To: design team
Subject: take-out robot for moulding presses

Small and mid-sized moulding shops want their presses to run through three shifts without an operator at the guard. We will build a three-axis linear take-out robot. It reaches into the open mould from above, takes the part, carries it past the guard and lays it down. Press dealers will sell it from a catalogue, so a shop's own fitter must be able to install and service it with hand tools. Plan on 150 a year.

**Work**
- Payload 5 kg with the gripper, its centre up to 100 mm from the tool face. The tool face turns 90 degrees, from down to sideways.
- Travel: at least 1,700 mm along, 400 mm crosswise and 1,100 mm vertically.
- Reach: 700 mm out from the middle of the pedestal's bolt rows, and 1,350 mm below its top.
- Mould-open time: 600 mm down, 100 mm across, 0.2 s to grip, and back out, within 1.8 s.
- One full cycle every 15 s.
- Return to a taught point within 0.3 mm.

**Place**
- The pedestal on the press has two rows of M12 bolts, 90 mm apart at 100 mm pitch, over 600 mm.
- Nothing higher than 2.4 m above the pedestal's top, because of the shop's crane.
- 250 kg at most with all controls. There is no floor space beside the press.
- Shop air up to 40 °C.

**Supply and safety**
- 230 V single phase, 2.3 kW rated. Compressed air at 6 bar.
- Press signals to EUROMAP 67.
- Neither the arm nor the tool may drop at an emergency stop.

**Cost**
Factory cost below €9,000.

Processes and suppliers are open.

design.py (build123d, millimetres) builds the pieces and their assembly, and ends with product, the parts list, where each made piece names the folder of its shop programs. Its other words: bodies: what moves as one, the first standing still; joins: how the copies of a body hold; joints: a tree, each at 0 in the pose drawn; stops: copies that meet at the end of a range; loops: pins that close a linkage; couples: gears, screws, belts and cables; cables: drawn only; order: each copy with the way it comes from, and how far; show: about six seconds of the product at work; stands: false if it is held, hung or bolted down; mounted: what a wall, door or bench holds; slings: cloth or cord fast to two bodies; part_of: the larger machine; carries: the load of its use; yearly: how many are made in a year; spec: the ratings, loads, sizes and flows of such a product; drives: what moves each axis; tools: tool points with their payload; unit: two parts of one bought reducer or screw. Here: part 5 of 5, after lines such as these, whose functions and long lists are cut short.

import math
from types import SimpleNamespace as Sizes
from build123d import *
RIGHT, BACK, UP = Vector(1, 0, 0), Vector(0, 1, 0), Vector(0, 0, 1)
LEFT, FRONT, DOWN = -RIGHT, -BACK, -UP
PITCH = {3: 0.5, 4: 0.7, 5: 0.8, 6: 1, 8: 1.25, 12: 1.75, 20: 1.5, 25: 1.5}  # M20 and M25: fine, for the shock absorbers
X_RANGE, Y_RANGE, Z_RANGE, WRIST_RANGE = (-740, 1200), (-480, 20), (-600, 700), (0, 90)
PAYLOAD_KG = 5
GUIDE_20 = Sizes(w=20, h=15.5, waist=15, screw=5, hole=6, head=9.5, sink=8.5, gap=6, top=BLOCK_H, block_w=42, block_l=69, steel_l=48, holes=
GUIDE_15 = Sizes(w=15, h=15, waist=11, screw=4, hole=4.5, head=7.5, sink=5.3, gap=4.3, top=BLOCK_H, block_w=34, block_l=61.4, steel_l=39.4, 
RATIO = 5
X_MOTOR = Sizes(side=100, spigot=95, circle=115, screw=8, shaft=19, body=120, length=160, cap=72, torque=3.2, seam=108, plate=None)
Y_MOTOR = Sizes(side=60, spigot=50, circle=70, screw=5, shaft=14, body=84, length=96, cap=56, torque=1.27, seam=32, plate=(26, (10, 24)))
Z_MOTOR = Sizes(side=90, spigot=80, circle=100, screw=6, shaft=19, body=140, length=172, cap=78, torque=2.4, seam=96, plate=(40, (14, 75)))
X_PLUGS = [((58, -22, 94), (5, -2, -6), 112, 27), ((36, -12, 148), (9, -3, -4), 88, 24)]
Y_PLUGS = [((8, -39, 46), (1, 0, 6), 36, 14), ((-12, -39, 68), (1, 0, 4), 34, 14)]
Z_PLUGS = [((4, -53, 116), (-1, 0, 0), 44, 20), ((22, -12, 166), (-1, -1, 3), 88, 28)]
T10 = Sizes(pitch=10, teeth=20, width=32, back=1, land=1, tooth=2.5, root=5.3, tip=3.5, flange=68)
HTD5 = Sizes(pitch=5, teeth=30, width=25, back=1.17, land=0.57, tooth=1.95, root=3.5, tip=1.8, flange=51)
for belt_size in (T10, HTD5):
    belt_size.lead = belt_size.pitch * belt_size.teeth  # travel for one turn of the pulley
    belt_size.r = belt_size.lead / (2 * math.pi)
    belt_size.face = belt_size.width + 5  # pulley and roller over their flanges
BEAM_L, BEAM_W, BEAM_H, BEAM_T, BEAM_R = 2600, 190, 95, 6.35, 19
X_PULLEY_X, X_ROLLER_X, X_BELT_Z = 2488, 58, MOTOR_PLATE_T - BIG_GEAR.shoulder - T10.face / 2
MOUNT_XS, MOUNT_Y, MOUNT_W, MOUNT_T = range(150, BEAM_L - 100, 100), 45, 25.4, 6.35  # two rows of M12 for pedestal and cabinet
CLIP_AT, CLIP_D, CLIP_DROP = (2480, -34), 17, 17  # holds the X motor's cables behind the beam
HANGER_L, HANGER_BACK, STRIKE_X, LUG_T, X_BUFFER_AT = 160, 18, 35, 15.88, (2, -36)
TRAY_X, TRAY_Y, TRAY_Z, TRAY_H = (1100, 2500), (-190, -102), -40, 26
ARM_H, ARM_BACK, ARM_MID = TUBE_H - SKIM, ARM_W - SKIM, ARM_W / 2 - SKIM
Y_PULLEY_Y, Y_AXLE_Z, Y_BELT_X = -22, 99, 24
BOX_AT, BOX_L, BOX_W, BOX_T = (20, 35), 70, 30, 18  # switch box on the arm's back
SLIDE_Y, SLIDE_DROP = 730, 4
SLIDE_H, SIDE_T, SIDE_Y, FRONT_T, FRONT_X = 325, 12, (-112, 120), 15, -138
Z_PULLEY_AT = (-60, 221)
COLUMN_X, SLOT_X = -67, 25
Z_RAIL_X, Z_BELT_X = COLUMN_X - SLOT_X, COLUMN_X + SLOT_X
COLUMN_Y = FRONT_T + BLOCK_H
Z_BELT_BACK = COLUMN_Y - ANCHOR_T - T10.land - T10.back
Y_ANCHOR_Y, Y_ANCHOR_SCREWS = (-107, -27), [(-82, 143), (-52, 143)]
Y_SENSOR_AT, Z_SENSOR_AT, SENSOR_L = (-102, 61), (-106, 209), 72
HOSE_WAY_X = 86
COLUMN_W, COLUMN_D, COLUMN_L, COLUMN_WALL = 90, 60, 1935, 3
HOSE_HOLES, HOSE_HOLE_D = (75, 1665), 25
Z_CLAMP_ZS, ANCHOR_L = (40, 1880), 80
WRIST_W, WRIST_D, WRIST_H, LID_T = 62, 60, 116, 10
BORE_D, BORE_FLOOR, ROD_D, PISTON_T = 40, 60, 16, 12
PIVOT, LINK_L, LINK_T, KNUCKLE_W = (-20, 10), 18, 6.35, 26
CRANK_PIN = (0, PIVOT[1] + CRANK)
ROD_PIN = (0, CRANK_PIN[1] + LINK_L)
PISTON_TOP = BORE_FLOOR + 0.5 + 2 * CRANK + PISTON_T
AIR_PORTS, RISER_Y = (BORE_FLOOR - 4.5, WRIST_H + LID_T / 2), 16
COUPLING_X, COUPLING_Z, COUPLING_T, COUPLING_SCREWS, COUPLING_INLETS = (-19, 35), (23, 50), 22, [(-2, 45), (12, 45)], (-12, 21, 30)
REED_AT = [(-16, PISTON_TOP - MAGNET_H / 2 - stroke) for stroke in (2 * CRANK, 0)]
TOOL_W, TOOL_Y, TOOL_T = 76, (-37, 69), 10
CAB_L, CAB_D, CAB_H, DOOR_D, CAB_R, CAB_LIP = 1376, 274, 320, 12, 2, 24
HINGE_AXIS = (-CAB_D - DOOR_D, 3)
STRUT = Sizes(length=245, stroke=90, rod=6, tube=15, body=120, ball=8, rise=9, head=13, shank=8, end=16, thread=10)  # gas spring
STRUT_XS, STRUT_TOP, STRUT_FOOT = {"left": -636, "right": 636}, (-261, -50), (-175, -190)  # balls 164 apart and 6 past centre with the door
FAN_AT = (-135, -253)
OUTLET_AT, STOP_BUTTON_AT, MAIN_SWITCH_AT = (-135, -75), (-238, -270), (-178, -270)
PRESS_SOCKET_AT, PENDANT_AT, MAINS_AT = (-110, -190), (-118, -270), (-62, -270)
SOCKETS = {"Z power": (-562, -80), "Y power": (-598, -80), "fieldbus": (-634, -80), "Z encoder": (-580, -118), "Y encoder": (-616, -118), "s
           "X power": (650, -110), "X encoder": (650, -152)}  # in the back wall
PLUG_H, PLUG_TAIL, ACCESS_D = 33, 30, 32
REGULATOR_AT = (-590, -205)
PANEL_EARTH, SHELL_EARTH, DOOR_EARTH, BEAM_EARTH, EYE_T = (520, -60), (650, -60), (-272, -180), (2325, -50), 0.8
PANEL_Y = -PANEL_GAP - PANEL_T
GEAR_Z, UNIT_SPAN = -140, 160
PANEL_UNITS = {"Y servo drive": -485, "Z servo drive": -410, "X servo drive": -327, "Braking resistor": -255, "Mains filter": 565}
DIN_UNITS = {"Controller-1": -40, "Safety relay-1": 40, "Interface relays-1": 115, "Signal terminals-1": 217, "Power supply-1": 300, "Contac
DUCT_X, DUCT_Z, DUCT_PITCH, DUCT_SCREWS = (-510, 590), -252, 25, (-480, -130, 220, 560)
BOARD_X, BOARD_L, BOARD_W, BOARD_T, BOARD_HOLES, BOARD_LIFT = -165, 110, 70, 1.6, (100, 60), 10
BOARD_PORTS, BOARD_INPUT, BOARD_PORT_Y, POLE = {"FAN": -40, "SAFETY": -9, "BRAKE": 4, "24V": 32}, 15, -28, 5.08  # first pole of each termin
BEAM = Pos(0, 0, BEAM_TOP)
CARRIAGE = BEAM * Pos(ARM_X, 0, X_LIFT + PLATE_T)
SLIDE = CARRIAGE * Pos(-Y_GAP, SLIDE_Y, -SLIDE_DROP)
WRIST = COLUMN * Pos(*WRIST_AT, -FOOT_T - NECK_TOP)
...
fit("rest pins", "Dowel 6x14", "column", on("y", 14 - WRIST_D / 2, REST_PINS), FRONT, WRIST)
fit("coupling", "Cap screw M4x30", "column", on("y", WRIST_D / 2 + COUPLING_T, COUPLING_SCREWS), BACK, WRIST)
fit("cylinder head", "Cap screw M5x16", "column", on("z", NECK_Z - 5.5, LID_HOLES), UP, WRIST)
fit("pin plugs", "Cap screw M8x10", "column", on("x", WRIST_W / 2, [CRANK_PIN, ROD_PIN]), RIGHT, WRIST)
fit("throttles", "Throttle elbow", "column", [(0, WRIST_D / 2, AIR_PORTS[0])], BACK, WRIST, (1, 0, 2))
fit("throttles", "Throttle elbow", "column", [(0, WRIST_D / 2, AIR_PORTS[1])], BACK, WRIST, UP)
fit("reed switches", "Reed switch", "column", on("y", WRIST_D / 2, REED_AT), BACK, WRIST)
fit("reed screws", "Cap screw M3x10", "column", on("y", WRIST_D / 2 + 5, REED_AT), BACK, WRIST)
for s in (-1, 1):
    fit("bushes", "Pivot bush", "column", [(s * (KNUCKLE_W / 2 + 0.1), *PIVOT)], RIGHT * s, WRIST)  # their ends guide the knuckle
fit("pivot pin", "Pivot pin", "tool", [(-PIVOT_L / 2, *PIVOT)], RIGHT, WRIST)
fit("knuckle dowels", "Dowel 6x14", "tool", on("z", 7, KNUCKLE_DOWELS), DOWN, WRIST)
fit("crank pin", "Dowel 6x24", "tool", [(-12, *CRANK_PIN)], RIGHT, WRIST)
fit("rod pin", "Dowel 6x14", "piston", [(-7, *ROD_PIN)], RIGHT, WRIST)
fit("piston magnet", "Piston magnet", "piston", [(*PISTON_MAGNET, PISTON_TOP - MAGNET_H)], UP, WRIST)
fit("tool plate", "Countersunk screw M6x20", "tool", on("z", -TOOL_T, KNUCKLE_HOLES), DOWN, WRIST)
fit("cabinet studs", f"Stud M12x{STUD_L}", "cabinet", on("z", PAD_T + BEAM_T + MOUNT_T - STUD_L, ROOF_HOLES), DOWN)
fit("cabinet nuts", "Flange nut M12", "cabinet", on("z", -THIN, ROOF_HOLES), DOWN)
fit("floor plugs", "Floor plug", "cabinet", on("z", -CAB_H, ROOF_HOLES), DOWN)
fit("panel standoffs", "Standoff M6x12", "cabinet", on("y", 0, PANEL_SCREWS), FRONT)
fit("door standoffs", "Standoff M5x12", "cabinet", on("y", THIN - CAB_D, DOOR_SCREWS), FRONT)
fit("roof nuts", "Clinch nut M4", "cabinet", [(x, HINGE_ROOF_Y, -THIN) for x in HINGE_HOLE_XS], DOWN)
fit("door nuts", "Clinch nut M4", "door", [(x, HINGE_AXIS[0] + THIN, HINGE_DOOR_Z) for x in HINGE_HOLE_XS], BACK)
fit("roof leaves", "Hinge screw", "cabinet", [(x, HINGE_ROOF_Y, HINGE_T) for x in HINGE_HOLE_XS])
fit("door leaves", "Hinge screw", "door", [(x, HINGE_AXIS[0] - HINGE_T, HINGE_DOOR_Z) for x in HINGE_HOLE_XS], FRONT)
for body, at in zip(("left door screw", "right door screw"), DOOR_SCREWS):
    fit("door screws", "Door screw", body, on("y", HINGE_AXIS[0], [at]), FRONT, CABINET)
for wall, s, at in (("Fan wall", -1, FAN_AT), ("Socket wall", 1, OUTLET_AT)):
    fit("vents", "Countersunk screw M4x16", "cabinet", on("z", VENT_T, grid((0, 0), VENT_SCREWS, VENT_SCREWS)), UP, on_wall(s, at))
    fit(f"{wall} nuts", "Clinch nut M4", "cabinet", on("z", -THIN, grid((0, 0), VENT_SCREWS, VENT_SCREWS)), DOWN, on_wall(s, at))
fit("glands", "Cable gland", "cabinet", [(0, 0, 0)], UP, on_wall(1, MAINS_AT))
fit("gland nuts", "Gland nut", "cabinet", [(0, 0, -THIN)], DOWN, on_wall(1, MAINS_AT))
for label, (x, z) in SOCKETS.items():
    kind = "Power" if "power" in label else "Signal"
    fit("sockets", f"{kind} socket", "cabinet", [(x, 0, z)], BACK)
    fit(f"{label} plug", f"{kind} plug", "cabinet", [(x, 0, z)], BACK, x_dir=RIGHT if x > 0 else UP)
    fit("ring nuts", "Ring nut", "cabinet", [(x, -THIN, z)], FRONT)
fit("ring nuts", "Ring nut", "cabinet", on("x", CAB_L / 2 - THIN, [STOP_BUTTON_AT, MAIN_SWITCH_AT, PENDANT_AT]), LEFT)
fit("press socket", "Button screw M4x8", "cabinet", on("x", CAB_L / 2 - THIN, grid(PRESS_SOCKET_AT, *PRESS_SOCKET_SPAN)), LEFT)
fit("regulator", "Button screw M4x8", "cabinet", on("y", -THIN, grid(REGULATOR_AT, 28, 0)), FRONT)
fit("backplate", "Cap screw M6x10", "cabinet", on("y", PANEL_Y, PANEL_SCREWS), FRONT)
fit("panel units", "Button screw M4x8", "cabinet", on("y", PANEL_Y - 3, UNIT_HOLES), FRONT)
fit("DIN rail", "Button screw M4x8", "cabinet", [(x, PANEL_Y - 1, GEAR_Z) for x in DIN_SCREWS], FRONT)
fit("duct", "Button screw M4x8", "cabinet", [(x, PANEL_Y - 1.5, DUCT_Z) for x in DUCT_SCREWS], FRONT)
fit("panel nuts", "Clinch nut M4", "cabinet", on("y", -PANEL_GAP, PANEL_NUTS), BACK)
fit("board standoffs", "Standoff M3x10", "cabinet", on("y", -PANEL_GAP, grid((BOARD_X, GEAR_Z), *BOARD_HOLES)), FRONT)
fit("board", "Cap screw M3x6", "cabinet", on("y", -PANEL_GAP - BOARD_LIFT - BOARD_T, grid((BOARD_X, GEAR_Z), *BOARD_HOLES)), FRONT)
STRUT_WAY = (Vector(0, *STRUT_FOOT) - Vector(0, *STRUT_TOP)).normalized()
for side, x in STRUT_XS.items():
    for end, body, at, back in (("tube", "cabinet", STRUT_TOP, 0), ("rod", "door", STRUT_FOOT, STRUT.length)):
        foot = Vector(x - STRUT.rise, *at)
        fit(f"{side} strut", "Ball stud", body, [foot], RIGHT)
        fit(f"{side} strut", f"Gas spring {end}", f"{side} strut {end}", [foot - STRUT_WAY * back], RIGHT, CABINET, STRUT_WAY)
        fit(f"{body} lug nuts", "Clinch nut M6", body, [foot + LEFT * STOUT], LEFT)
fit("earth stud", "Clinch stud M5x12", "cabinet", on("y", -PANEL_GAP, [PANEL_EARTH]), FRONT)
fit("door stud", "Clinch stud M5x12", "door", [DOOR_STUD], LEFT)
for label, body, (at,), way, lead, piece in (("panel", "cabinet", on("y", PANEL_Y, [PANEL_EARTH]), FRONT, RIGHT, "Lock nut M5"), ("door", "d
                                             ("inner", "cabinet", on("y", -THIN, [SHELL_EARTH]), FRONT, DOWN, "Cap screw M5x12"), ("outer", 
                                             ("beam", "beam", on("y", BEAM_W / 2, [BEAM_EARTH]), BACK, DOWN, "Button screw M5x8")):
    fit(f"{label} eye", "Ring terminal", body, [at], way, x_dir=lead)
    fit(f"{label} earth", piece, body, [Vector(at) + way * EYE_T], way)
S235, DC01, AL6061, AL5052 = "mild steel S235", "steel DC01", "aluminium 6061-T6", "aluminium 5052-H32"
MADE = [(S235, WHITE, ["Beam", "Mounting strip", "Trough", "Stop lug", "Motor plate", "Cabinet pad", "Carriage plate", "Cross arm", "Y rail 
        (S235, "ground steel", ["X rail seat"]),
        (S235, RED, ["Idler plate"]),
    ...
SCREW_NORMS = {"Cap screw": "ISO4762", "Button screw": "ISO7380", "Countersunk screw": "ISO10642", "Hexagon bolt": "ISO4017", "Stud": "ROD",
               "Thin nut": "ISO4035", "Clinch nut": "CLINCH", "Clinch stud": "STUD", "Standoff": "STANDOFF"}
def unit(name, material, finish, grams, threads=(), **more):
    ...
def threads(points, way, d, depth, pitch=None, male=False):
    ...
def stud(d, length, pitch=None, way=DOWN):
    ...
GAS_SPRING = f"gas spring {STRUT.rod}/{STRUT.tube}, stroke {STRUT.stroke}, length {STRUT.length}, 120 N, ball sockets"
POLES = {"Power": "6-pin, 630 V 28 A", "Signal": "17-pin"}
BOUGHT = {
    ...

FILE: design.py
    **{f"{kind} socket": unit(f"circular socket M23, keyed, {poles}", "brass", "nickel", 45, stud(22, 12, 1.5) + threads([(0, 0, 10)], UP, 23, 10, 1, True)) for kind, poles in POLES.items()},
    **{f"{kind} plug": unit(f"angled circular plug M23, keyed, {poles}", "brass", "nickel", 80, threads([(0, 0, 10)], UP, 23, 10, 1)) for kind, poles in POLES.items()},
    "Cable clip": unit("nylon P-clip 17, hole 5.5", "PA6", "black plastic", 1.5),
    "Ball stud": unit(GAS_SPRING, "zinc steel", "zinc steel", 6, stud(6, STRUT.thread)), "Gas spring tube": unit(GAS_SPRING, S235, "black paint", 66), "Gas spring rod": unit(GAS_SPRING, "steel C35", "chrome", 34),
    "Ring terminal": unit("crimp ring terminal M5, bare, 1.5-2.5 mm2", "copper, tinned", "tin", 0.8),
    "Floor plug": unit("blind rubber grommet for hole 32, wall 1.5", "rubber", "black rubber", 4), "Hose grommet": unit("rubber grommet for hole 25, wall 3", "rubber", "black rubber", 2.4),
    "Cable tie": unit("cable tie 4.8 x 200", "PA6", "white plastic", 1, flexible=True),
    "Gland nut": unit("locknut M16 x 1.5", "PA6", "light grey plastic", 1.3, threads([(0, 0, 0)], UP, 16, 5, 1.5)),
    "Ring nut": unit("locknut M22 x 1.5", "PA6", "black plastic", 2, threads([(0, 0, 0)], UP, 22, 6, 1.5)),
    "X servo drive": unit("servo drive 230 V 1 kW, 7.3 A, 22 A peak, 24 V control supply, safe torque off, dynamic brake", "aluminium", "light grey plastic", 1800),
    "Y servo drive": unit("servo drive 230 V 400 W, 2.6 A, 8 A peak, 24 V control supply, safe torque off, dynamic brake", "aluminium", "light grey plastic", 1100),
    "Z servo drive": unit("servo drive 230 V 750 W, 5.1 A, 15 A peak, 24 V control supply, safe torque off, dynamic brake", "aluminium", "light grey plastic", 1600),
    "Braking resistor": unit("braking resistor 40 ohm 100 W, aluminium-cased, with thermal cut-out", "aluminium", "aluminium", 280),
    "Mains filter": unit("mains filter 230 V 16 A", "steel", "zinc steel", 600),
    "DIN rail": unit("DIN rail 35 x 7.5, 630 long", "mild steel", "zinc steel", 220),
    "Wire duct": unit("slotted wire duct 40 x 60, 1100 long", "PVC", "grey plastic", 300),
    "Controller": unit("motion controller 24 V 12 W with real-time Ethernet and I/O, clip for DIN rail", "PC-ABS V0", "dark grey plastic", 500),
    "Safety relay": unit("safety relay 24 V, category 4, three instant and three delayed contacts, clip for DIN rail", "PA6 V0", "yellow plastic", 300),
    "Power supply": unit("power supply 230 V to 24 V 150 W, 6.5 A, clip for DIN rail", "PC V0", "grey plastic", 650),
    "Contactor": unit("contactor 230 V 25 A, coil 24 V, clip for DIN rail", "PA6 V0", "dark grey plastic", 480),
    "Breaker": unit("circuit breaker 230 V C16, two-pole, clip for DIN rail", "PA6 V0", "white plastic", 240),
    "Terminal row": unit("terminal blocks 10 x 4 mm2, 32 A, with earth terminals and two 2 A fuse terminals for 24 V, clip for DIN rail", "PA6 V0", "grey plastic", 110),
    "Signal terminals": unit("three-tier terminal blocks 24 x 1.5 mm2, 72 poles, clip for DIN rail", "PA6 V0", "grey plastic", 290),
    "Interface relays": unit("EUROMAP 67 interface 24 V: ten potential-free output relays, two of them force-guided, clip for DIN rail", "PA6 V0", "grey plastic", 400),
}


# ======== Order of assembly
def names(*labels):
    return [name for label in labels for name, _ in SETS[label]]


def heading(place, way=UP):
    return (place * Pos(way)).position - place.position


def world(place, *point):
    return (place * Pos(*point)).position


def put(what, way=UP, travel=60):
    return {"put": [what] if isinstance(what, str) else what, "from": way, "travel": travel}


def group(name, *steps):
    return {"group": name, "steps": list(steps)}


def drive_in(*labels, travel=30, sense=1):
    """The sets one after the other, each copy along its own axis."""
    steps = {}
    for label in labels:
        for name, place in SETS[label]:
            steps.setdefault((label, tuple(round(sense * v, 3) + 0 for v in heading(place))), []).append(name)
    return [put(batch, way, travel) for (_, way), batch in steps.items()]


def pairs(first, second, way=None, travel=15):
    """Bought units of two parts, one unit a step."""
    return [put([a, b], way or heading(place), travel) for (a, place), b in zip(SETS[first], names(second))]


def roller_group(label):
    way, (near, far) = heading(ROLLERS[label][2]), zip(names(f"{label} outer rings"), names(f"{label} inner rings"))
    return [group(f"{label} wheel", put(names(label)), put(list(near), -way, 20), *drive_in(f"{label} spacer"), put(list(far), way, 20)),
            group(label, put(names(f"{label} pin")), put(f"@{label} wheel", way), *drive_in(f"{label} circlip"))]


LUG_NUTS = dict(zip(("Roof lug-1", "Roof lug-2", "Door lug-1", "Door lug-2"), names("cabinet lug nuts", "door lug nuts")))
ORDER = [
    put("Beam-1"), *[{"put": [f"Mounting strip-{k + 1}"], "path": [[0, -s * MOUNT_Y, 0], [0, 0, 100]]} for k, s in enumerate((-1, 1))],
    group("trough", put("Trough-1"), put(["Stop lug-1", "Stop lug-2"], UP, 80)), put("@trough", UP, 80), put(["Cabinet pad-1", "Cabinet pad-2", "Cabinet pad-3"], DOWN), *[put(f"X rail seat-{k + 1}") for k in range(4)],
    *pairs("X buffers", "X buffer rods", travel=70), put(["Area cam-1", "Limit cam-1", "Limit cam-2"], BACK), *drive_in("X cams", "cable clip", "clip screw"),
    put(["X rail-1", "X rail-2"]), *drive_in("X rails"), *pairs("X blocks", "X wipers", RIGHT, 1500),
    *roller_group("X roller"), group("X idler", put("Idler plate-1"), put("@X roller", DOWN), *drive_in("X roller screw")),
    group("X drive", put("Motor plate-1"), *drive_in("motor dowels"), put(["X gearbox-1", "X gearbox output-1", "X gearbox input-1"]), *drive_in("X gearbox"), put(names("X key"), RIGHT, 10), put("Pulley T10-1", DOWN), *drive_in("X end washer", "X end screw")),
    group("X belt", put("Belt hanger-1"), *drive_in("hanger dowels"), {"put": ["X belt-1"], "in_place": "wound"}, put(["Belt clamp-1", "Belt clamp-2"], FRONT, 20), *drive_in("X clamps")),
    {"put": ["@X belt"], "path": [[0, 2, 0], [0, 0, 100]]},
    put("@X drive"), *drive_in("motor plate"), put("@X idler", UP, 70), put(["Clamp strip-1", "Clamp strip-2"]), *drive_in("idler plate"),
    put("Idler end cap-1", LEFT), put("Motor end cap-1", RIGHT), *drive_in("end caps"), *drive_in("X tension", travel=80),
    put(["X motor-1", "X rotor-1"]), *drive_in("X motor", travel=X_MOTOR.length + 20),
    *roller_group("Y roller"), group("Y idler", put("Tension block-1"), put("@Y roller", LEFT), *drive_in("Y roller screw")),
    group("Y drive", put("Drive flange-1"), put(["Y gearbox-1", "Y gearbox output-1", "Y gearbox input-1"], LEFT), *drive_in("Y gearbox"), put("Y pulley spacer-1", RIGHT), put(names("Y key"), DOWN, 10), put("Pulley 5M-1", RIGHT), *drive_in("Y end washer", "Y end screw")),
    group("arm weldment", put("Cross arm-1"), put(["Y rail seat-1", "Y rail seat-2"], LEFT)),
    group("cross arm", put("Carriage plate-1"), *drive_in("arm dowels"), put("@arm weldment"), *drive_in("arm"), put("Gusset-1", LEFT), *drive_in("gusset feet"), *drive_in("gusset side", travel=90),
          put(["Y rail-1", "Y rail-2", "Cam strip-1"], LEFT), *drive_in("Y rails", "cam strip"),
          put("Switch bracket-1", DOWN), *drive_in("switch bracket"), *drive_in("X switches", "X switch nuts", travel=50)),
    put("@cross arm"), *drive_in("X block screws", "hanger"), put("Switch box-1", RIGHT), *drive_in("switch box"),
    put("@Y drive", LEFT), *drive_in("drive flange", travel=18), {"put": ["@Y idler"], "path": [[0, 0, -20], [0, 80, 0]]}, *drive_in("tension block"), {"put": ["Y belt-1"], "in_place": "threaded"},
    put("Arm root cap-1", FRONT), put("Arm tip cap-1", BACK), *drive_in("arm caps"), *drive_in("Y tension", travel=50),
    put(["Y stop-1", "Y stop-2"]), *drive_in("Y stop screws", travel=40), *pairs("Y buffers", "Y buffer rods", travel=80), *pairs("Y blocks", "Y wipers", BACK, 350),
    put("Y belt jaw-1", RIGHT, 80), put("Y belt anchor-1"), *drive_in("Y jaw", travel=35),
    *roller_group("lower Z roller"), *roller_group("upper Z roller"),
    group("slide", put("Front plate-1"), *drive_in("corner dowels"), put("Side plate-1", RIGHT), *drive_in("corner"),
          put(["Z gearbox-1", "Z gearbox output-1", "Z gearbox input-1"], RIGHT), *drive_in("Z gearbox"), put("Z pulley spacer-1", LEFT), put(names("Z key"), BACK, 10), put("Pulley T10-2", LEFT, 45), *drive_in("Z end washer", "Z end screw"),
          {"put": ["@lower Z roller"], "path": [[-3, 0, 0], [0, 60, 0]]}, {"put": ["@upper Z roller"], "path": [[-3, 0, 0], [0, 60, 0]]}, *drive_in("Z roller screws"),
          *drive_in("Y switch", "Z switch", travel=50), *drive_in("Y switch nuts", "Z switch nuts", travel=45), *pairs("Z blocks", "Z wipers", BACK, 40), *drive_in("Z block screws")),
    put("@slide", LEFT), *drive_in("Y block screws", "Y anchor", travel=26),
    put("Stop bar-1", LEFT), *drive_in("stop bar", travel=35), *pairs("Z buffers", "Z buffer rods", travel=80),
    group("head", put("Head plate-1"), put("Head shield-1"), put("Guide post-1"), put("Chain guide-1")),

    group("vertical arm", put("Vertical profile-1"), *drive_in("arm-up magnet", "profile grommets"), put("Nut strip-2", DOWN, COLUMN_L), put("Nut strip-1", DOWN, COLUMN_L), put(names("slot nuts"), UP, 200), put("Z rail-1", FRONT), *drive_in("Z rail"),
          *drive_in("upper stop dowel"), put("Arm stop-2", LEFT), put("Upper belt anchor-1", FRONT), put("Chain anchor-1", BACK), *drive_in("upper stop", "upper anchor", "chain anchor"), put("@head"), *drive_in("head")),
    put("@vertical arm", UP, 1200), *drive_in("lower stop dowel"), put("Arm stop-1", LEFT), *drive_in("lower stop"),
    put("Foot plate-1", DOWN), *drive_in("foot plate"), put("Lower belt anchor-1", FRONT), *drive_in("lower anchor"),
    {"put": ["Z belt-1", "Z belt bight-1"], "in_place": "threaded"}, put(["Belt clamp-3", "Belt clamp-4"], FRONT), *drive_in("Z clamps"), *drive_in("Z tension", travel=40),
    put(["Z motor-1", "Z rotor-1"], RIGHT), *drive_in("Z motor", travel=Z_MOTOR.length + 20), put("Z pulley cover-1", FRONT, 120), *drive_in("Z cover", travel=50), put("Side guard-1", LEFT), *drive_in("guard"),
    group("hood", put("Hood band-1"), put("Hood cheek-1", LEFT), put("Hood back-1", RIGHT)), put("@hood", UP, 90), *drive_in("hood", travel=12), put(["Y motor-1", "Y rotor-1"], LEFT), *drive_in("Y motor", travel=Y_MOTOR.length + 20),
    group("piston", put("Piston-1"), put("Wrist link-1", DOWN), *drive_in("rod pin"), put("Piston seal-1", UP, 15), put("Wear band-1", UP, 15), *drive_in("piston magnet")),
    group("knuckle", put("Knuckle-1"), *drive_in("knuckle dowels")),
    group("wrist", put("Wrist body-1"), *drive_in("bushes", "rest pins"), put("Rod bush-1", UP, 80), put("Rod seal-1"), put("@piston", UP, 100), put("@knuckle", DOWN),
          *drive_in("crank pin", "pivot pin", "pin plugs", travel=65), put("Tool plate-1", DOWN), *drive_in("tool plate"),
          put("Head seal-1"), put("Cylinder head-1"), *drive_in("cylinder head", "throttles", "reed switches", "reed screws"), put("Tool coupling-1", BACK), *drive_in("coupling", travel=35)),
    group("neck", put("Wrist neck-1"), *drive_in("neck dowels")), put("@neck", DOWN), *drive_in("neck"), put("@wrist", DOWN), *drive_in("stem"),
    *[group(lug, put(lug), put(nut, LEFT, 10), *(drive_in("door stud", sense=-1) if lug == "Door lug-2" else ())) for lug, nut in LUG_NUTS.items()],
    group("roof", put("Cabinet roof-1"), *drive_in("roof nuts"), put("Roof rib-1"), put("@Roof lug-1", DOWN), put("@Roof lug-2", DOWN)),
    *[group(wall, put(f"{wall}-1"), *drive_in(f"{wall} nuts")) for wall in ("Fan wall", "Socket wall")],
    group("cabinet", put("Cabinet shell-1"), *drive_in("panel standoffs", "door standoffs", travel=15, sense=-1), put("@roof"), put("@Fan wall", LEFT), put("@Socket wall", RIGHT)),
    *drive_in("cabinet studs"), put("@cabinet", DOWN), *drive_in("cabinet nuts", travel=CAB_H + 20), *drive_in("floor plugs"),
    put(["Inlet louvre-1", "Fan-1"], LEFT), put(["Outlet louvre-1", "Stop button-1", "Main switch-1", "Pendant socket-1", "Press socket-1"], RIGHT, 70), put("Filter regulator-1", BACK),
    *drive_in("vents", "glands", "sockets", "press socket", "regulator", "inner eye", "inner earth", "outer eye", "outer earth", "beam eye", "beam earth"), *drive_in("gland nuts", "ring nuts", travel=CAB_D + 20),
    group("panel", put("Backplate-1"), *drive_in("panel nuts"), *drive_in("board standoffs", "earth stud", sense=-1), put([f"{name}-1" for name in PANEL_UNITS] + ["DIN rail-1", "Wire duct-1", "Output board-1"], FRONT),
          *drive_in("panel units", "DIN rail", "duct", "board", "panel eye", "panel earth"), put(list(DIN_UNITS), FRONT)),
    put("@panel", FRONT, 300), *drive_in("backplate"),
    group("door", put("Cabinet door-1"), *drive_in("door nuts"), put("@Door lug-1", BACK), put("@Door lug-2", BACK), *drive_in("door eye", "door earth"),
          *[put([f"Hinge roof leaf-{k}", f"Hinge door leaf-{k}"], FRONT) for k in (1, 2, 3)], *drive_in("door leaves")),
    *[{"put": names(f"{side} strut"), "path": [[12, 0, 0], [0, -80, 0]]} for side in STRUT_XS],
    {"put": ["@door"], "path": [[-12, 0, 0], [0, -80, 0]]}, *drive_in("roof leaves", "door screws"),
    put("Tray angle-1", FRONT), *drive_in("tray angle"), group("X tray", put("X chain tray-1"), *drive_in("tray studs", sense=-1)), put("@X tray"), *drive_in("tray nuts", travel=12),
    group("shelf", put("Chain shelf-1"), *drive_in("shelf nuts"), put("Shelf plate-1", LEFT), put("Chain foot-1"), *drive_in("shelf grommet")),
    put("X chain arm-1", RIGHT), put("Y chain tray-1", RIGHT), put("@shelf", UP, 80), *drive_in("X chain arm", "Y tray", "shelf", travel=15),
    put(["Valve terminal-1", "Exhaust valve-1"], BACK), *drive_in("valves", travel=12),
    *[{"put": [f"{axis} cable chain-1"], "in_place": "opened"} for axis in "XYZ"],
    *drive_in("X chain foot", "X chain head", "Y chain foot", "Y chain head", "Z chain foot", "Z chain head", "X chain foot nuts", "X chain head nuts", "Y chain foot nuts", "Z chain foot nuts", "Z chain head nuts", travel=17),
    *drive_in(*[f"{label} plug" for label in SOCKETS], travel=15), {"put": ["Cable tie-1"], "in_place": "tied"},
]


def pressed(hosts):
    return [[name, f"{host}-1", "press"] for label, host in hosts.items() for name in names(label)]


JOINS = [
    ["Trough-1", "Beam-1", "weld"], *[[f"{piece}-{k}", host, "weld"] for piece, host in (("Mounting strip", "Beam-1"), ("Stop lug", "Trough-1")) for k in (1, 2)],  # MIG
    *[[f"{piece}-{k + 1}", host, "weld"] for piece, host, count in (("X rail seat", "Beam-1", 4), ("Y rail seat", "Cross arm-1", 2), ("Cabinet pad", "Beam-1", 3)) for k in range(count)],  # MIG, stitched
    ["Shelf plate-1", "Chain shelf-1", "weld"], ["Chain foot-1", "Chain shelf-1", "weld"],  # MIG
    ["Guide post-1", "Head plate-1", "weld"],  # TIG
    *[[f"{piece}-{k}", host, "weld"] for piece, host in (("Roof lug", "Cabinet roof-1"), ("Door lug", "Cabinet door-1")) for k in (1, 2)],  # TIG, stitched
    ["Hood cheek-1", "Hood band-1", "weld"], ["Hood back-1", "Hood band-1", "weld"], ["Head shield-1", "Head plate-1", "weld"], ["Chain guide-1", "Head plate-1", "weld"],  # TIG
    ["Roof rib-1", "Cabinet roof-1", "weld"], ["Cabinet roof-1", "Cabinet shell-1", "weld"], *[[wall, wrap, "weld"] for wall in ("Fan wall-1", "Socket wall-1") for wrap in ("Cabinet shell-1", "Cabinet roof-1")],  # TIG, dressed flush
    *pressed({"motor dowels": "Motor plate", "arm dowels": "Carriage plate", "corner dowels": "Front plate", "bushes": "Wrist body", "pivot pin": "Knuckle", "crank pin": "Knuckle", "rod pin": "Piston",
              "hanger dowels": "Belt hanger", "lower stop dowel": "Vertical profile", "upper stop dowel": "Vertical profile", "neck dowels": "Wrist neck", "rest pins": "Wrist body", "knuckle dowels": "Knuckle"}),
    *pressed({"tray studs": "X chain tray", "shelf nuts": "Chain shelf", "panel standoffs": "Cabinet shell", "door standoffs": "Cabinet shell", "roof nuts": "Cabinet roof", "door nuts": "Cabinet door",
              "Fan wall nuts": "Fan wall", "Socket wall nuts": "Socket wall", "panel nuts": "Backplate", "board standoffs": "Backplate", "earth stud": "Backplate"}),
    *[[nut, lug, "press"] for lug, nut in LUG_NUTS.items()], [*names("door stud"), "Door lug-2", "press"],
    *[[ring, *names(label), "press"] for label in ROLLERS for ring in names(f"{label} outer rings")],  # sealed bearings with C3 play
    ["Rod seal-1", "Wrist body-1", "press"], ["Rod bush-1", "Wrist body-1", "press"],
    *[[name, "Vertical profile-1", "glue"] for name in names("arm-up magnet")], ["Piston magnet-1", "Piston-1", "glue"],  # epoxy
    *[[name, "DIN rail-1", "snap"] for name in DIN_UNITS],
]


# ======== Cables and hoses
ORANGE, GREEN, LEAD, HOSE, EARTH = "#f26a12 plastic", "#5f9a3c plastic", "grey plastic", "white plastic", "green-yellow plastic"


def via(body, point, way, origin=None):
    place = origin or ORIGINS[body]
    return ["beam" if body == "cabinet" else body, world(place, Vector(point)), heading(place, Vector(way).normalized())]


def cable(d, finish, *points):
    return {"d": d, "finish": finish, "through": list(points)}


def in_chain(c, place, lane, fixed, moving):
    (u, v), lift = c.bend, 4
    bend_points = [via(fixed if a < 90 else moving, (u + c.r * math.sin(math.radians(a)), v + c.r - c.r * math.cos(math.radians(a)), lane), RIGHT.rotate(Axis.Z, a), place) for a in (0, 60, 120, 180)]
    return [via(fixed, (0, lift, lane), RIGHT, place), *bend_points, via(moving, (0, lift, lane), LEFT, place * chain_head(c))]


def into_plug(body, servo, plug):
    mouth, way = plug_mouth(plug)
    return via(body, mouth, -way, servo)


def from_drive(axis, power):
    """Out of a servo drive's power or encoder plug."""
    return via("cabinet", (PANEL_UNITS[f"{axis} servo drive"], PANEL_Y - (160 if axis == "Y" else 190), GEAR_Z + (-42 if power else 15)), FRONT)


def into_socket(label):
    x, z = SOCKETS[label]
    return via("cabinet", (x, -16, z), BACK)


def from_plug(label):
    return via("cabinet", (PLUG_TAIL, 0, PLUG_H), RIGHT, SETS[f"{label} plug"][0][1])


def from_lower_plug(label):
    """Straight up between the plugs of the upper row."""
    return from_plug(label), via("cabinet", (SOCKETS[label][0], PLUG_H, SOCKETS["fieldbus"][1] + 15), UP)


def from_box(k):
    return via("carriage", Vector(BOX_PORTS[k]) + RIGHT * 14, RIGHT)


def to_carriage(k):
    """From behind the cabinet, under the beam, up the tray and through the X chain; k counts from the front."""
    lane, x, tier = 29 - 9.8 * k, 845 + 9 * k, (6, -4, 5, -5, -12, -14, -16)[k]
    bundle = ((-8, 3), (-6, -6), (0, 0), (1, 8), (8, 2), (5, -7), (7.5, 8))[k]
    return [via("beam", (945, 150 - 8 * k, -104), LEFT), via("beam", (x + 30, 70 - 6 * k, -102), (-1, -2, 0)), via("beam", (x, -45, -102), FRONT), via("beam", (x + 45, -118 - lane / 2, -78 + tier), (8, -3, 3)),
            via("beam", Vector(TIE_AT) + Vector(0, *bundle), (6, 0, 1)), via("beam", (TRAY_X[0], X_CHAIN_Y - lane, -31), (9, 0, 1)), *in_chain(X_CHAIN, X_CHAIN_PLACE, lane, "beam", "carriage")]


def through_y_chain(lane):
    return [via("carriage", (Y_CHAIN_X + lane, 50, 112), BACK), *in_chain(Y_CHAIN, Y_CHAIN_PLACE, lane, "carriage", "slide")]


def to_slide(k):
    """From the X chain round into the Y tray, one above the other past the hood, and through the Y chain."""
    return [via("carriage", (41 + 6 * k, -124 + 5 * k, 162 - 8 * k), (0, 10, 5 - k)), via("carriage", (94, -60, 193 - 15 * k), (4, 5, 0)), *through_y_chain(11 * (k - 3.5))]


def to_wrist(k):
    """From the valve terminal through the Z chain, and down inside the profile."""
    lane, x, z = 18 - 9 * k, (-4.5, 4.5, -4.5, 4.5, 0)[k], (4.5, 4.5, -4.5, -4.5, 0)[k]
    return [via("slide", ((*VALVE_XS, 200)[k], VALVE_Y[1], 282), BACK), via("slide", (HOSE_WAY_X + x, Z_CHAIN_Y - z, SLIDE_H), UP), *in_chain(Z_CHAIN, Z_CHAIN_PLACE, lane, "slide", "column"),
            via("column", (x, COLUMN_D, HOSE_HOLES[1] + z), FRONT), via("column", (x, 28 - z, HOSE_HOLES[1] - 34), DOWN), via("column", (x, 28 - z, HOSE_HOLES[0] + 34), DOWN),
            via("column", (x, COLUMN_D, HOSE_HOLES[0] - z), BACK), via("column", (x + 12, COLUMN_D + 26 + z, HOSE_HOLES[0] - 34), DOWN)]


def panel_wire(d, finish, start, end):
    """From a lower terminal (x, depth, z) down into the duct, along it and up to another."""
    way = RIGHT if end[0] > start[0] else LEFT
    along = [via("cabinet", (x + s * way.X * 28, PANEL_Y - 34, DUCT_Z), way) for x, s in ((start[0], 1), (end[0], -1)) if abs(end[0] - start[0]) > 60]
    slots = [via("cabinet", (DUCT_X[0] + DUCT_PITCH * round((x - DUCT_X[0]) / DUCT_PITCH), PANEL_Y - 34, DUCT_Z + 20), sense) for x, sense in ((start[0], DOWN), (end[0], UP))]
    return cable(d, finish, via("cabinet", (start[0], PANEL_Y - start[1], start[2]), DOWN), slots[0], *along, slots[1], via("cabinet", (end[0], PANEL_Y - end[1], end[2]), UP))


def terminal(name, shift=0):
    low = {"Controller-1": 50, "Safety relay-1": 50, "Power supply-1": 62.5, "Contactor-1": 39, "Contactor-2": 39, "Breaker-1": 42.5, "Terminal row-1": 33,
           "Signal terminals-1": 49, "Interface relays-1": 45}.get(name, UNIT_SPAN / 2 - 8)
    return {**DIN_UNITS, **PANEL_UNITS}[name] + shift, 15 if name == "Braking resistor" else 30, GEAR_Z - low


def from_wall(at, behind, d, finish, name, shift=0):
    x, deep, z = terminal(name, shift)
    return cable(d, finish, via("cabinet", (CAB_L / 2 - behind, *at), LEFT), via("cabinet", (x + 60, PANEL_Y - 110, -228), LEFT), via("cabinet", (x, PANEL_Y - deep, z), UP))


def on_board(port, shift=0):
    return BOARD_X + BOARD_PORTS[port] + shift + POLE / 2, 14, GEAR_Z + BOARD_PORT_Y - 4


def from_earth_terminal(shift):
    x, deep, z = terminal("Terminal row-1", shift)
    return via("cabinet", (x, PANEL_Y - deep, 2 * GEAR_Z - z), UP)


def into_eye(body, label):
    return via(body, (11.5, 0, 2), LEFT, SETS[f"{label} eye"][0][1])


CABLES = [
    *[cable(d, finish, from_drive("X", power), via("cabinet", (-180, -235, -70 - 12 * power), RIGHT), via("cabinet", (560, -150, -70 - 12 * power), RIGHT), into_socket(label))
      for d, finish, power, label in ((9, ORANGE, True, "X power"), (7, GREEN, False, "X encoder"))],
    *[cable(d, finish, from_drive(label[0], finish == ORANGE), via("cabinet", (SOCKETS[label][0], -150, SOCKETS[label][1]), BACK), into_socket(label))
      for d, finish, label in ((8, ORANGE, "Y power"), (7, GREEN, "Y encoder"), (9, ORANGE, "Z power"), (7, GREEN, "Z encoder"))],
    *[cable(d, LEAD, via("cabinet", (DIN_UNITS[name], PANEL_Y - 30, GEAR_Z + 49), UP), via("cabinet", (DIN_UNITS[name] - 55, y, -36), LEFT), via("cabinet", (-560, y, -32), LEFT), into_socket(label))
      for d, name, y, label in ((6, "Controller-1", -80, "fieldbus"), (5, "Signal terminals-1", -92, "switches"))],
    *[cable(d, finish, from_plug(label), via("beam", (CLIP_AT[0], BEAM_W / 2 + 10, CLIP_AT[1] - CLIP_DROP + z), RIGHT), via("beam", (BEAM_L, BEAM_W / 2 + 10, -40 + 3 * z), RIGHT), via("beam", rise, way), into_plug("beam", X_SERVO, plug))
      for d, finish, label, z, rise, way, plug in ((9, ORANGE, "X power", -3.5, (2675, -30, 10), UP, X_PLUGS[0]), (7, GREEN, "X encoder", 4.5, (2650, 45, 20), (2, -1, 2), X_PLUGS[1]))],
    cable(7, GREEN, *from_lower_plug("Y encoder"), *to_carriage(0), via("carriage", (-80, -118, 194), (-4, 1, 0)), via("carriage", (-188, -72, 122), DOWN), into_plug("carriage", Y_SERVO, Y_PLUGS[1])),
    cable(8, ORANGE, from_plug("Y power"), *to_carriage(1), via("carriage", (-70, -108, 203), (-4, 1, 0)), via("carriage", (-166, -68, 138), DOWN), into_plug("carriage", Y_SERVO, Y_PLUGS[0])),
    cable(9, ORANGE, from_plug("Z power"), *to_carriage(2), *to_slide(2), via("slide", (190, -50, 326), (5, -8, -3)), into_plug("slide", Z_SERVO, Z_PLUGS[0])),
    cable(7, GREEN, *from_lower_plug("Z encoder"), *to_carriage(3), *to_slide(3), via("slide", (275, -15, 304), (8, -3, -4)), via("slide", (388, -72, 244), (2, -4, -1)), into_plug("slide", Z_SERVO, Z_PLUGS[1])),
    cable(6, LEAD, from_plug("fieldbus"), *to_carriage(4), *to_slide(4), via("slide", (190, 36, 300), DOWN), via("slide", (220, 62, 246), BACK), via("slide", (225, 88, VALVE_Z[0]), UP)),
    cable(8, HOSE, via("cabinet", (REGULATOR_AT[0] - 21, 24, REGULATOR_AT[1]), LEFT), via("cabinet", (REGULATOR_AT[0] - 45, 55, -110), UP), *to_carriage(5), *to_slide(5), via("slide", (168, 30, 300), DOWN), via("slide", (166, 60, 242), BACK), via("slide", (166, 90, VALVE_Z[0]), UP)),
    cable(5, LEAD, *from_lower_plug("switches"), *to_carriage(6), via("carriage", (74, -97, 114), BACK), via("carriage", (80, -5, 110), BACK), via("carriage", (ARM_BACK + BOX_T / 2, BOX_AT[0], BOX_AT[1] + BOX_W / 2 + 14), DOWN)),
    *[cable(3, LEAD, from_box(k), via("carriage", (120, 90, 14), BACK), via("carriage", (40, 0, SENSOR_L + 25), (-2, 1, 0), place), via("carriage", (0, 0, SENSOR_L), DOWN, place)) for k, (_, place) in zip((0, 2), SETS["X switches"])],
    cable(4, LEAD, from_box(3), *through_y_chain(24), via("slide", (176, 42, 300), DOWN), via("slide", (130, 66, 244), LEFT), via("slide", (EXHAUST_X, 92, VALVE_Z[0]), UP)),
    cable(3, LEAD, from_box(1), *through_y_chain(-24), via("slide", (100, 36, 330), LEFT), via("slide", (0, 20, 328), LEFT), via("slide", (-80, 8, 330), LEFT), via("slide", (-99, -4, 322), DOWN),
          via("slide", (-100, -36, 235), (0, -1, -1)), via("slide", (Z_SENSOR_AT[0], COLUMN_Y - 3 - SENSOR_L, Z_SENSOR_AT[1]), BACK)),
    *[cable(6, "black plastic", *to_wrist(k), via("column", (10, 0, 9), LEFT, place)) for k, (_, place) in zip((1, 0), SETS["throttles"])],
    *[cable(d, "black plastic", *to_wrist(k), via("column", (x, WRIST_D / 2 + 18, WRIST_H), DOWN, WRIST), via("column", (x, WRIST_D / 2 + 17, COUPLING_Z[1]), DOWN, WRIST))
      for k, d, x in zip((2, 3, 4), (6, 6, 4), COUPLING_INLETS)],  # vacuum, pressure and signals for the gripper

    cable(3, "black plastic", via("column", (REED_AT[0][0] + 8, WRIST_D / 2 + 3, COUPLING_Z[1]), UP, WRIST), via("column", (REED_AT[0][0] + 8, WRIST_D / 2 + 3, REED_AT[0][1] - 4), UP, WRIST)),
    cable(3, "black plastic", *[via("column", (x + 8, WRIST_D / 2 + 3, z + s * 4), UP, WRIST) for (x, z), s in zip(REED_AT, (1, -1))]),
    cable(3, LEAD, via("slide", (Y_SENSOR_TIP - SENSOR_L, *Y_SENSOR_AT), LEFT), via("slide", (-50, -60, 20), (1, 2, -1)), via("slide", (-6, 5, -3), (1, 1, 0)), via("slide", (6, 28, 20), UP),
          via("slide", (8, 34, 220), UP), via("slide", (200, 90, 250), RIGHT), via("slide", (240, 90, VALVE_Z[0]), UP)),
    cable(9, "black rubber", via("cabinet", (CAB_L / 2 + 30, *MAINS_AT), LEFT), via("cabinet", (CAB_L / 2 - 30, *MAINS_AT), LEFT), via("cabinet", (CAB_L / 2 - 110, -125, MAINS_AT[1]), FRONT), via("cabinet", (CAB_L / 2 - 55, *MAIN_SWITCH_AT), RIGHT)),
    from_wall(MAIN_SWITCH_AT, 55, 7, "black rubber", "Breaker-1", 6), from_wall(STOP_BUTTON_AT, 45, 5, LEAD, "Safety relay-1", 12),
    from_wall(PENDANT_AT, 16, 7, LEAD, "Signal terminals-1", 12), from_wall(PRESS_SOCKET_AT, 14, 8, LEAD, "Signal terminals-1", 36),
    *[panel_wire(5, "black rubber", terminal(a, i), terminal(b, j)) for a, i, b, j in (("Breaker-1", -6, "Mains filter", 12), ("Mains filter", 0, "Contactor-2", 12), ("Mains filter", -12, "Power supply-1", 18),
      ("Contactor-2", 0, "Contactor-1", 12), ("Contactor-1", 0, "X servo drive", 0), ("Contactor-1", -8, "Z servo drive", 0), ("Contactor-1", -16, "Y servo drive", 0), ("X servo drive", 12, "Braking resistor", 0),
      ("X servo drive", 24, "Z servo drive", 30), ("Z servo drive", 22, "Y servo drive", 22))],  # the last two join the DC links
    *[panel_wire(4, "blue plastic", a, b) for a, b in ((terminal("Terminal row-1", -18), terminal("Controller-1", 36)), (terminal("Power supply-1", -18), terminal("Safety relay-1")), (terminal("Power supply-1", 6), on_board("24V")),
      (terminal("Power supply-1", 12), terminal("Terminal row-1", -12)), (terminal("Terminal row-1", -24), terminal("Signal terminals-1", 24)),
      (terminal("Signal terminals-1", -36), terminal("Safety relay-1", 6)), (terminal("Signal terminals-1", -12), terminal("Controller-1", 12)),
      (terminal("Signal terminals-1", -24), terminal("Interface relays-1", 24)), (terminal("Controller-1", 24), terminal("Interface relays-1", -24)),
      (terminal("Safety relay-1", -12), terminal("Braking resistor", 12)), (terminal("Braking resistor", -12), terminal("Contactor-1", 18)),  # this coil's feed passes the resistor's cut-out
      (terminal("Safety relay-1", -6), terminal("Contactor-2", -12)), (terminal("Controller-1", -12), on_board("BRAKE", BOARD_INPUT)), (terminal("Controller-1", -36), on_board("FAN", BOARD_INPUT)),
      (terminal("Safety relay-1", 18), on_board("SAFETY")), (on_board("BRAKE"), terminal("Z servo drive", 12)))],
    *[panel_wire(4, "blue plastic", terminal("Power supply-1", -24), terminal(f"{axis} servo drive", -6)) for axis in "XYZ"],  # control supply
    *[panel_wire(4, "yellow plastic", terminal("Safety relay-1", -18), terminal(f"{axis} servo drive", -18)) for axis in "XYZ"],  # quick stop and both channels of safe torque off
    *[panel_wire(5, GREEN, terminal(a, -24), terminal(b, -12)) for a, b in (("Controller-1", "X servo drive"), ("X servo drive", "Z servo drive"), ("Z servo drive", "Y servo drive"))],
    cable(3, "blue plastic", via("cabinet", (on_board("FAN")[0], PANEL_Y - on_board("FAN")[1], on_board("FAN")[2]), DOWN), via("cabinet", (-235, PANEL_Y - 70, DUCT_Z), LEFT), via("cabinet", (27 - CAB_L / 2, *FAN_AT), LEFT)),
    cable(3.5, EARTH, via("cabinet", (CAB_L / 2 - 8, *MAINS_AT), LEFT), via("cabinet", (CAB_L / 2 - 50, -45, -200), UP), via("cabinet", (PANEL_EARTH[0] + 60, -40, -44), LEFT), into_eye("cabinet", "panel")),  # the mains cable's earth core
    cable(3.5, EARTH, from_earth_terminal(24), via("cabinet", (565, -80, -110), RIGHT), into_eye("cabinet", "inner")),
    cable(3.5, EARTH, from_earth_terminal(-24), via("cabinet", (500, -150, -50), (1, -1, 0)), via("cabinet", (600, -240, -60), (1, -1, -1)), into_eye("door", "door")),  # with slack for the door's swing
    cable(3.5, EARTH, via("cabinet", (11.5, 0, 2), RIGHT, SETS["outer eye"][0][1]), into_eye("beam", "beam")),
]
CORDS = [cable(0.6, "steel", via("carriage", (HANGER_L / 2, -T10.r, X_BELT_Z), RIGHT, HANGER), via("X pulley", (X_PULLEY_X, -T10.r, X_BELT_Z), RIGHT, BEAM)),
         cable(0.6, "steel", via("slide", (Y_BELT_X, SLIDE_Y + Y_ANCHOR_Y[0], Y_AXLE_Z + HTD5.r), FRONT, CARRIAGE), via("Y pulley", (Y_BELT_X, Y_PULLEY_Y, Y_AXLE_Z + HTD5.r), FRONT, CARRIAGE)),
         cable(0.6, "steel", via("column", (SLOT_X, Z_CLAMP_Y + T10.back, Z_CLAMP_ZS[1] - ANCHOR_L / 2), DOWN), via("slide", (Z_BELT_X, Z_BELT_BACK + T10.back, Z_ROLLERS[1][1]), DOWN),
               via("slide", (Z_BELT_X, Z_ROLLERS[1][0], Z_PULLEY_AT[1] + T10.r), FRONT), via("Z pulley", (Z_BELT_X, Z_PULLEY_AT[0], Z_PULLEY_AT[1] + T10.r), FRONT, SLIDE))]


# ======== Motion
def joint(name, kind, on_body, moves, at, axis, limits=None, **more):
    return {"name": name, "type": kind, "on": on_body, "moves": moves, "at": at, "axis": axis, **({"range": limits} if limits else {}), **more}


def belt_drive(name, axis, motor, belt, speed, **more):
    force = round(motor.torque * RATIO * 1000 / belt.r * 0.95)  # after the gearbox's losses
    return {"joint": name, "by": [f"{axis} motor-1", f"{axis} rotor-1"], "rated": force, "peak": 3 * force, "speed": speed, **more}


BODIES = {
    "beam": [],
    "carriage": ["Belt hanger-1", "Belt clamp-1", "Belt clamp-2", "Carriage plate-1", "Cross arm-1", "Gusset-1", "Arm root cap-1", "Arm tip cap-1", "Y rail seat-1", "Y rail seat-2", "Y rail-1", "Y rail-2", "Cam strip-1",
                 "Switch bracket-1", "Switch box-1", "Drive flange-1", "Y gearbox-1",
                 "Y motor-1", "Y belt-1", "Tension block-1", "Hood band-1", "Hood cheek-1", "Hood back-1", "Y stop-1", "Y stop-2", "X chain arm-1", "Y chain tray-1", "Y cable chain-1"],
    "slide": ["Side plate-1", "Front plate-1", "Side guard-1", "Stop bar-1", "Y belt anchor-1", "Y belt jaw-1", "Z gearbox-1", "Z motor-1", "Z belt bight-1", "Z pulley cover-1", "Shelf plate-1", "Chain shelf-1",
              "Chain foot-1", "Valve terminal-1", "Exhaust valve-1", "Z cable chain-1"],
    "column": ["Vertical profile-1", "Z rail-1", "Z belt-1", "Lower belt anchor-1", "Upper belt anchor-1", "Belt clamp-3", "Belt clamp-4", "Arm stop-1", "Arm stop-2", "Foot plate-1", "Head plate-1", "Head shield-1",
               "Guide post-1", "Chain guide-1", "Chain anchor-1", "Wrist neck-1", "Cylinder head-1", "Wrist body-1", "Head seal-1", "Rod seal-1", "Rod bush-1", "Tool coupling-1", "Nut strip-1", "Nut strip-2"],
    "tool": ["Knuckle-1", "Tool plate-1"], "piston": ["Piston-1", "Piston seal-1", "Wear band-1"], "link": ["Wrist link-1"],
    "X pulley": ["Pulley T10-1", "X gearbox output-1"], "Y pulley": ["Pulley 5M-1", "Y pulley spacer-1", "Y gearbox output-1"], "Z pulley": ["Pulley T10-2", "Z pulley spacer-1", "Z gearbox output-1"],
    **{f"{axis} rotor": [f"{axis} rotor-1", f"{axis} gearbox input-1"] for axis in "XYZ"}, **{label: [] for label in ROLLERS},
    "door": ["Cabinet door-1", "Hinge door leaf-1", "Hinge door leaf-2", "Hinge door leaf-3", "Door lug-1", "Door lug-2"],
    **{f"{side} {part}": [] for side in STRUT_XS for part in ("door screw", "strut tube", "strut rod")},
}
DOOR_SCREW_OUT = 11 * 360

product = {
    "name": "Three-axis take-out robot",
    "yearly": 150,
    "pieces": {**{name: {"folder": name.lower().replace(" ", "_"), "material": material, "finish": finish} for material, finish, listed in MADE for name in listed},
               **{name: {"bought": f"{SCREW_NORMS[kind]} {size}", "finish": "zinc steel"} for name in PLACES for kind, _, size in [name.rpartition(" ")] if kind in SCREW_NORMS}, **BOUGHT},
    "bodies": {body: listed + CARRIED.get(body, []) for body, listed in BODIES.items()},
    "joins": JOINS,
    "joints": [
        joint("traverse", "slide", "beam", "carriage", world(HANGER, 0, 0, GUIDE_20.h), RIGHT, X_RANGE),
        joint("crosswise", "slide", "carriage", "slide", world(CARRIAGE, -GUIDE_20.h, SLIDE_Y, ARM_H / 2), BACK, Y_RANGE),
        joint("vertical", "slide", "slide", "column", world(SLIDE, Z_RAIL_X, COLUMN_Y - GUIDE_15.h, SLIDE_H / 2), UP, Z_RANGE),
        joint("wrist", "hinge", "column", "tool", world(WRIST, 0, *PIVOT), LEFT, WRIST_RANGE),
        joint("piston", "slide", "column", "piston", world(WRIST, 0, 0, PISTON_TOP), DOWN),
        joint("link", "hinge", "piston", "link", world(WRIST, 0, *ROD_PIN), LEFT),
        *[joint(f"{axis} {part}", "hinge", body, f"{axis} {part}", place.position, heading(place))
          for axis, body, places in (("X", "beam", (X_DRIVE, X_SERVO)), ("Y", "carriage", (Y_DRIVE, Y_SERVO)), ("Z", "slide", (Z_DRIVE, Z_SERVO))) for part, place in zip(("pulley", "rotor"), places)],
        *[joint(label, "hinge", body, label, world(place, 0, 0, size.lift + size.w / 2), heading(place)) for label, (size, body, place) in ROLLERS.items()],
        *[joint(f"{side} door screw", "screw", "beam", f"{side} door screw", place.position, FRONT, (0, DOOR_SCREW_OUT), pitch=PITCH[5], comes_out=True) for side, (_, place) in zip(("left", "right"), SETS["door screws"])],
        joint("door", "hinge", "beam", "door", world(CABINET, 0, *HINGE_AXIS), LEFT, (0, 90), holds_by=["Gas spring tube-1", "Gas spring rod-1"], after={f"{side} door screw": DOOR_SCREW_OUT for side in STRUT_XS}),
        *[joint(f"{side} strut tube", "hinge", "beam", f"{side} strut tube", world(CABINET, x, *STRUT_TOP), LEFT) for side, x in STRUT_XS.items()],
        *[joint(f"{side} strut rod", "slide", f"{side} strut tube", f"{side} strut rod", world(CABINET, x, *STRUT_FOOT), STRUT_WAY) for side, x in STRUT_XS.items()],
    ],
    "loops": [{"between": ["link", "tool"], "at": world(WRIST, 0, *CRANK_PIN), "axis": RIGHT},
              *[{"between": [f"{side} strut rod", "door"], "at": world(CABINET, x, *STRUT_FOOT), "axis": RIGHT} for side, x in STRUT_XS.items()]],
    # The ranges run from buffer to buffer; the controller stops 15 short of each, and the buffers' own strokes lie beyond
    "stops": [{"joint": name, "at": end, "between": between} for name, limits, meet in (
        ("traverse", X_RANGE, [["Belt hanger-1", buffer] for buffer in names("X buffer rods")]), ("crosswise", Y_RANGE, [["Y belt anchor-1", buffer] for buffer in names("Y buffer rods")]),
        ("vertical", Z_RANGE[::-1], [[f"Arm stop-{k + 1}", buffer] for k, buffer in enumerate(names("Z buffer rods"))]), ("wrist", WRIST_RANGE, [["Tool plate-1", "Wrist body-1"]] * 2)) for end, between in zip(limits, meet)],
    "couples": [
        {"follows": "X pulley", "drive": "traverse", "ratio": 360 / T10.lead, "cable": True},
        {"follows": "Y pulley", "drive": "crosswise", "ratio": 360 / HTD5.lead, "cable": True},
        {"follows": "Z pulley", "drive": "vertical", "ratio": -360 / T10.lead, "cable": True},
        *[{"follows": f"{axis} rotor", "drive": f"{axis} pulley", "ratio": RATIO, "between": [f"{axis} gearbox input-1", f"{axis} gearbox output-1"], "unit": True} for axis in "XYZ"],
        {"follows": "X roller", "drive": "X pulley", "between": ["X roller-1", "Pulley T10-1"], "belt": "X belt-1"},
        {"follows": "Y roller", "drive": "Y pulley", "between": ["Y roller-1", "Pulley 5M-1"], "belt": "Y belt-1"},
        *[{"follows": label, "drive": "Z pulley", "between": [*names(label), "Pulley T10-2"], "belt": "Z belt bight-1", "crossed": True} for label in ("lower Z roller", "upper Z roller")],
    ],

    "slings": [["X cable chain-1", "beam", "carriage"], ["Y cable chain-1", "carriage", "slide"], ["Z cable chain-1", "slide", "column"]],
    "drives": [belt_drive("traverse", "X", X_MOTOR, T10, 2000), belt_drive("crosswise", "Y", Y_MOTOR, HTD5, 1500), belt_drive("vertical", "Z", Z_MOTOR, T10, 2000, brake=True),
               {"joint": "piston", "by": ["Wrist body-1", "Piston-1"], "rated": 630, "peak": 630, "speed": 80}],  # rod side at 6 bar; at the wrist 12.7 N m on the 0 stop, 15.1 on the 90 stop
    # The payload's centre lies within 100 of the tool plate. The controller ramps every axis at 12 m/s2 at most,
    # and with the tool sideways makes vertical and crosswise moves one after the other. This asks up to 11.8 and 13.9 N m of the wrist on its 0 and 90 stops
    "tools": [{"on": "Tool plate-1", "at": world(WRIST, 0, sum(TOOL_Y) / 2, -TOOL_T), "payload_kg": PAYLOAD_KG}],
    # Rails
    #   230 V AC, 13 A: mains gland, main switch, breaker C16, mains filter; from there to the power supply, and through both contactors (25 A) to the three servo drives.
    #   The drives' DC links are joined, so that all three brake into the one resistor; its thermal cut-out drops the first contactor.
    #   Earth: mains core to the backplate's stud and the earth terminals; from there to shell and door, from the shell to the beam, and in each motor's cable to its link.
    #   24 V DC, 6.5 A, from the power supply, ahead of the contactors: the three drives' control supply 1.8 A, controller 0.5 A, safety relay and contactor coils 0.7 A,
    #     interface relays 0.2 A, valves and switches 0.7 A, output board 0.7 A.
    #     What leaves the cabinet is fused at 2 A: the controller with its fieldbus cable, and the signal terminals, each in the terminal row; the brake on the output board.
    #   Air, 6 bar: filter regulator, white hose through the X and Y chains, valve terminal; the wrist's valve is fed through the exhaust valve.
    # Loads and inputs; each cable that leaves the cabinet has a keyed plug on its back
    #   X motor (7.3 A, 22 A peak): X servo drive; orange 4 x 1.5 mm2 and green encoder cable, along the back of the beam.
    #   Y motor (2.6 A, 8 A peak): Y servo drive; orange 4 x 0.75 mm2 and green encoder cable, through the X chain.
    #   Z motor (5.1 A, 15 A peak): Z servo drive; orange 4 x 1 + 2 x 0.5 mm2 and green encoder cable, through the X and Y chains.
    #   Z brake (0.45 A): output board with a 27 V clamp, enabled through the safety relay; the pair in the Z motor's cable. Fan (0.13 A): output board.
    #   Wrist cylinder, vacuum, blow-off, gripper jaws: valve terminal; four black hoses through the Z chain and the profile, two of them to the tool coupling.
    #   Home, reed, vacuum and gripper switches: the valve terminal's inputs; its grey fieldbus and 24 V cable runs through the Y and X chains to the controller.
    #   Area, overtravel and arm-up switches, exhaust valve: cores of their own, by the switch box and its grey trunk through the X chain, to the signal terminals.
    #   Press (EUROMAP 67) and pendant: signal terminals and interface relays. The area and arm-up switches each work a force-guided relay; these two contacts,
    #     in parallel and past the controller, give "mould area free".
    #   Stop button, pendant and press guards: two channels into the safety relay, stop category 1. Its instant contacts start the drives' quick stop (0.17 s from 2 m/s)
    #     and drop the exhaust valve; without pilot air the wrist's valve springs to its closed centre, and the air shut in the cylinder keeps the tool up.
    #     After 0.3 s the relay's delayed contacts open safe torque off, both contactors and the brake. Control supply and vacuum stay on.
    #     If the mains fail, each drive shorts its motor's windings.
    "cables": CABLES + CORDS,
    "order": ORDER,
    # One take-out cycle: into the mould, grip, out, along the beam, lay down, return
    "show": [{"move": {"traverse": -500, "vertical": 680}, "seconds": 0.9}, {"move": {"crosswise": -200, "wrist": 90}, "seconds": 1}, {"move": {"vertical": 0}, "seconds": 0.9}, {"move": {"crosswise": -400}, "seconds": 0.5},
             {"move": {"crosswise": -200}, "seconds": 0.5}, {"move": {"vertical": 680}, "seconds": 0.9}, {"move": {"traverse": 1000, "crosswise": 0, "wrist": 0}, "seconds": 1.4},
             {"move": {"vertical": 0}, "seconds": 0.8}, {"move": {"vertical": 200}, "seconds": 0.4}, {"move": {"traverse": 0, "vertical": 0}, "seconds": 1.1}],
    "carries": [{"on": ["Tool plate-1"], "newtons": round(9.81 * PAYLOAD_KG)}],
    "stands": False, "mounted": ["Beam-1"], "part_of": "injection moulding machine",
    "spec": {"grams": 205000,
             "volts": 230, "watts": 2300,
             "flows": [{"of": "air", "bar": 6, "in": world(WRIST, 0, WRIST_D / 2 - 8, port), "out": world(WRIST, 0, RISER_Y, room), "bore": 2} for port, room in zip(AIR_PORTS, (BORE_FLOOR + 10, WRIST_H - 2))]},
}
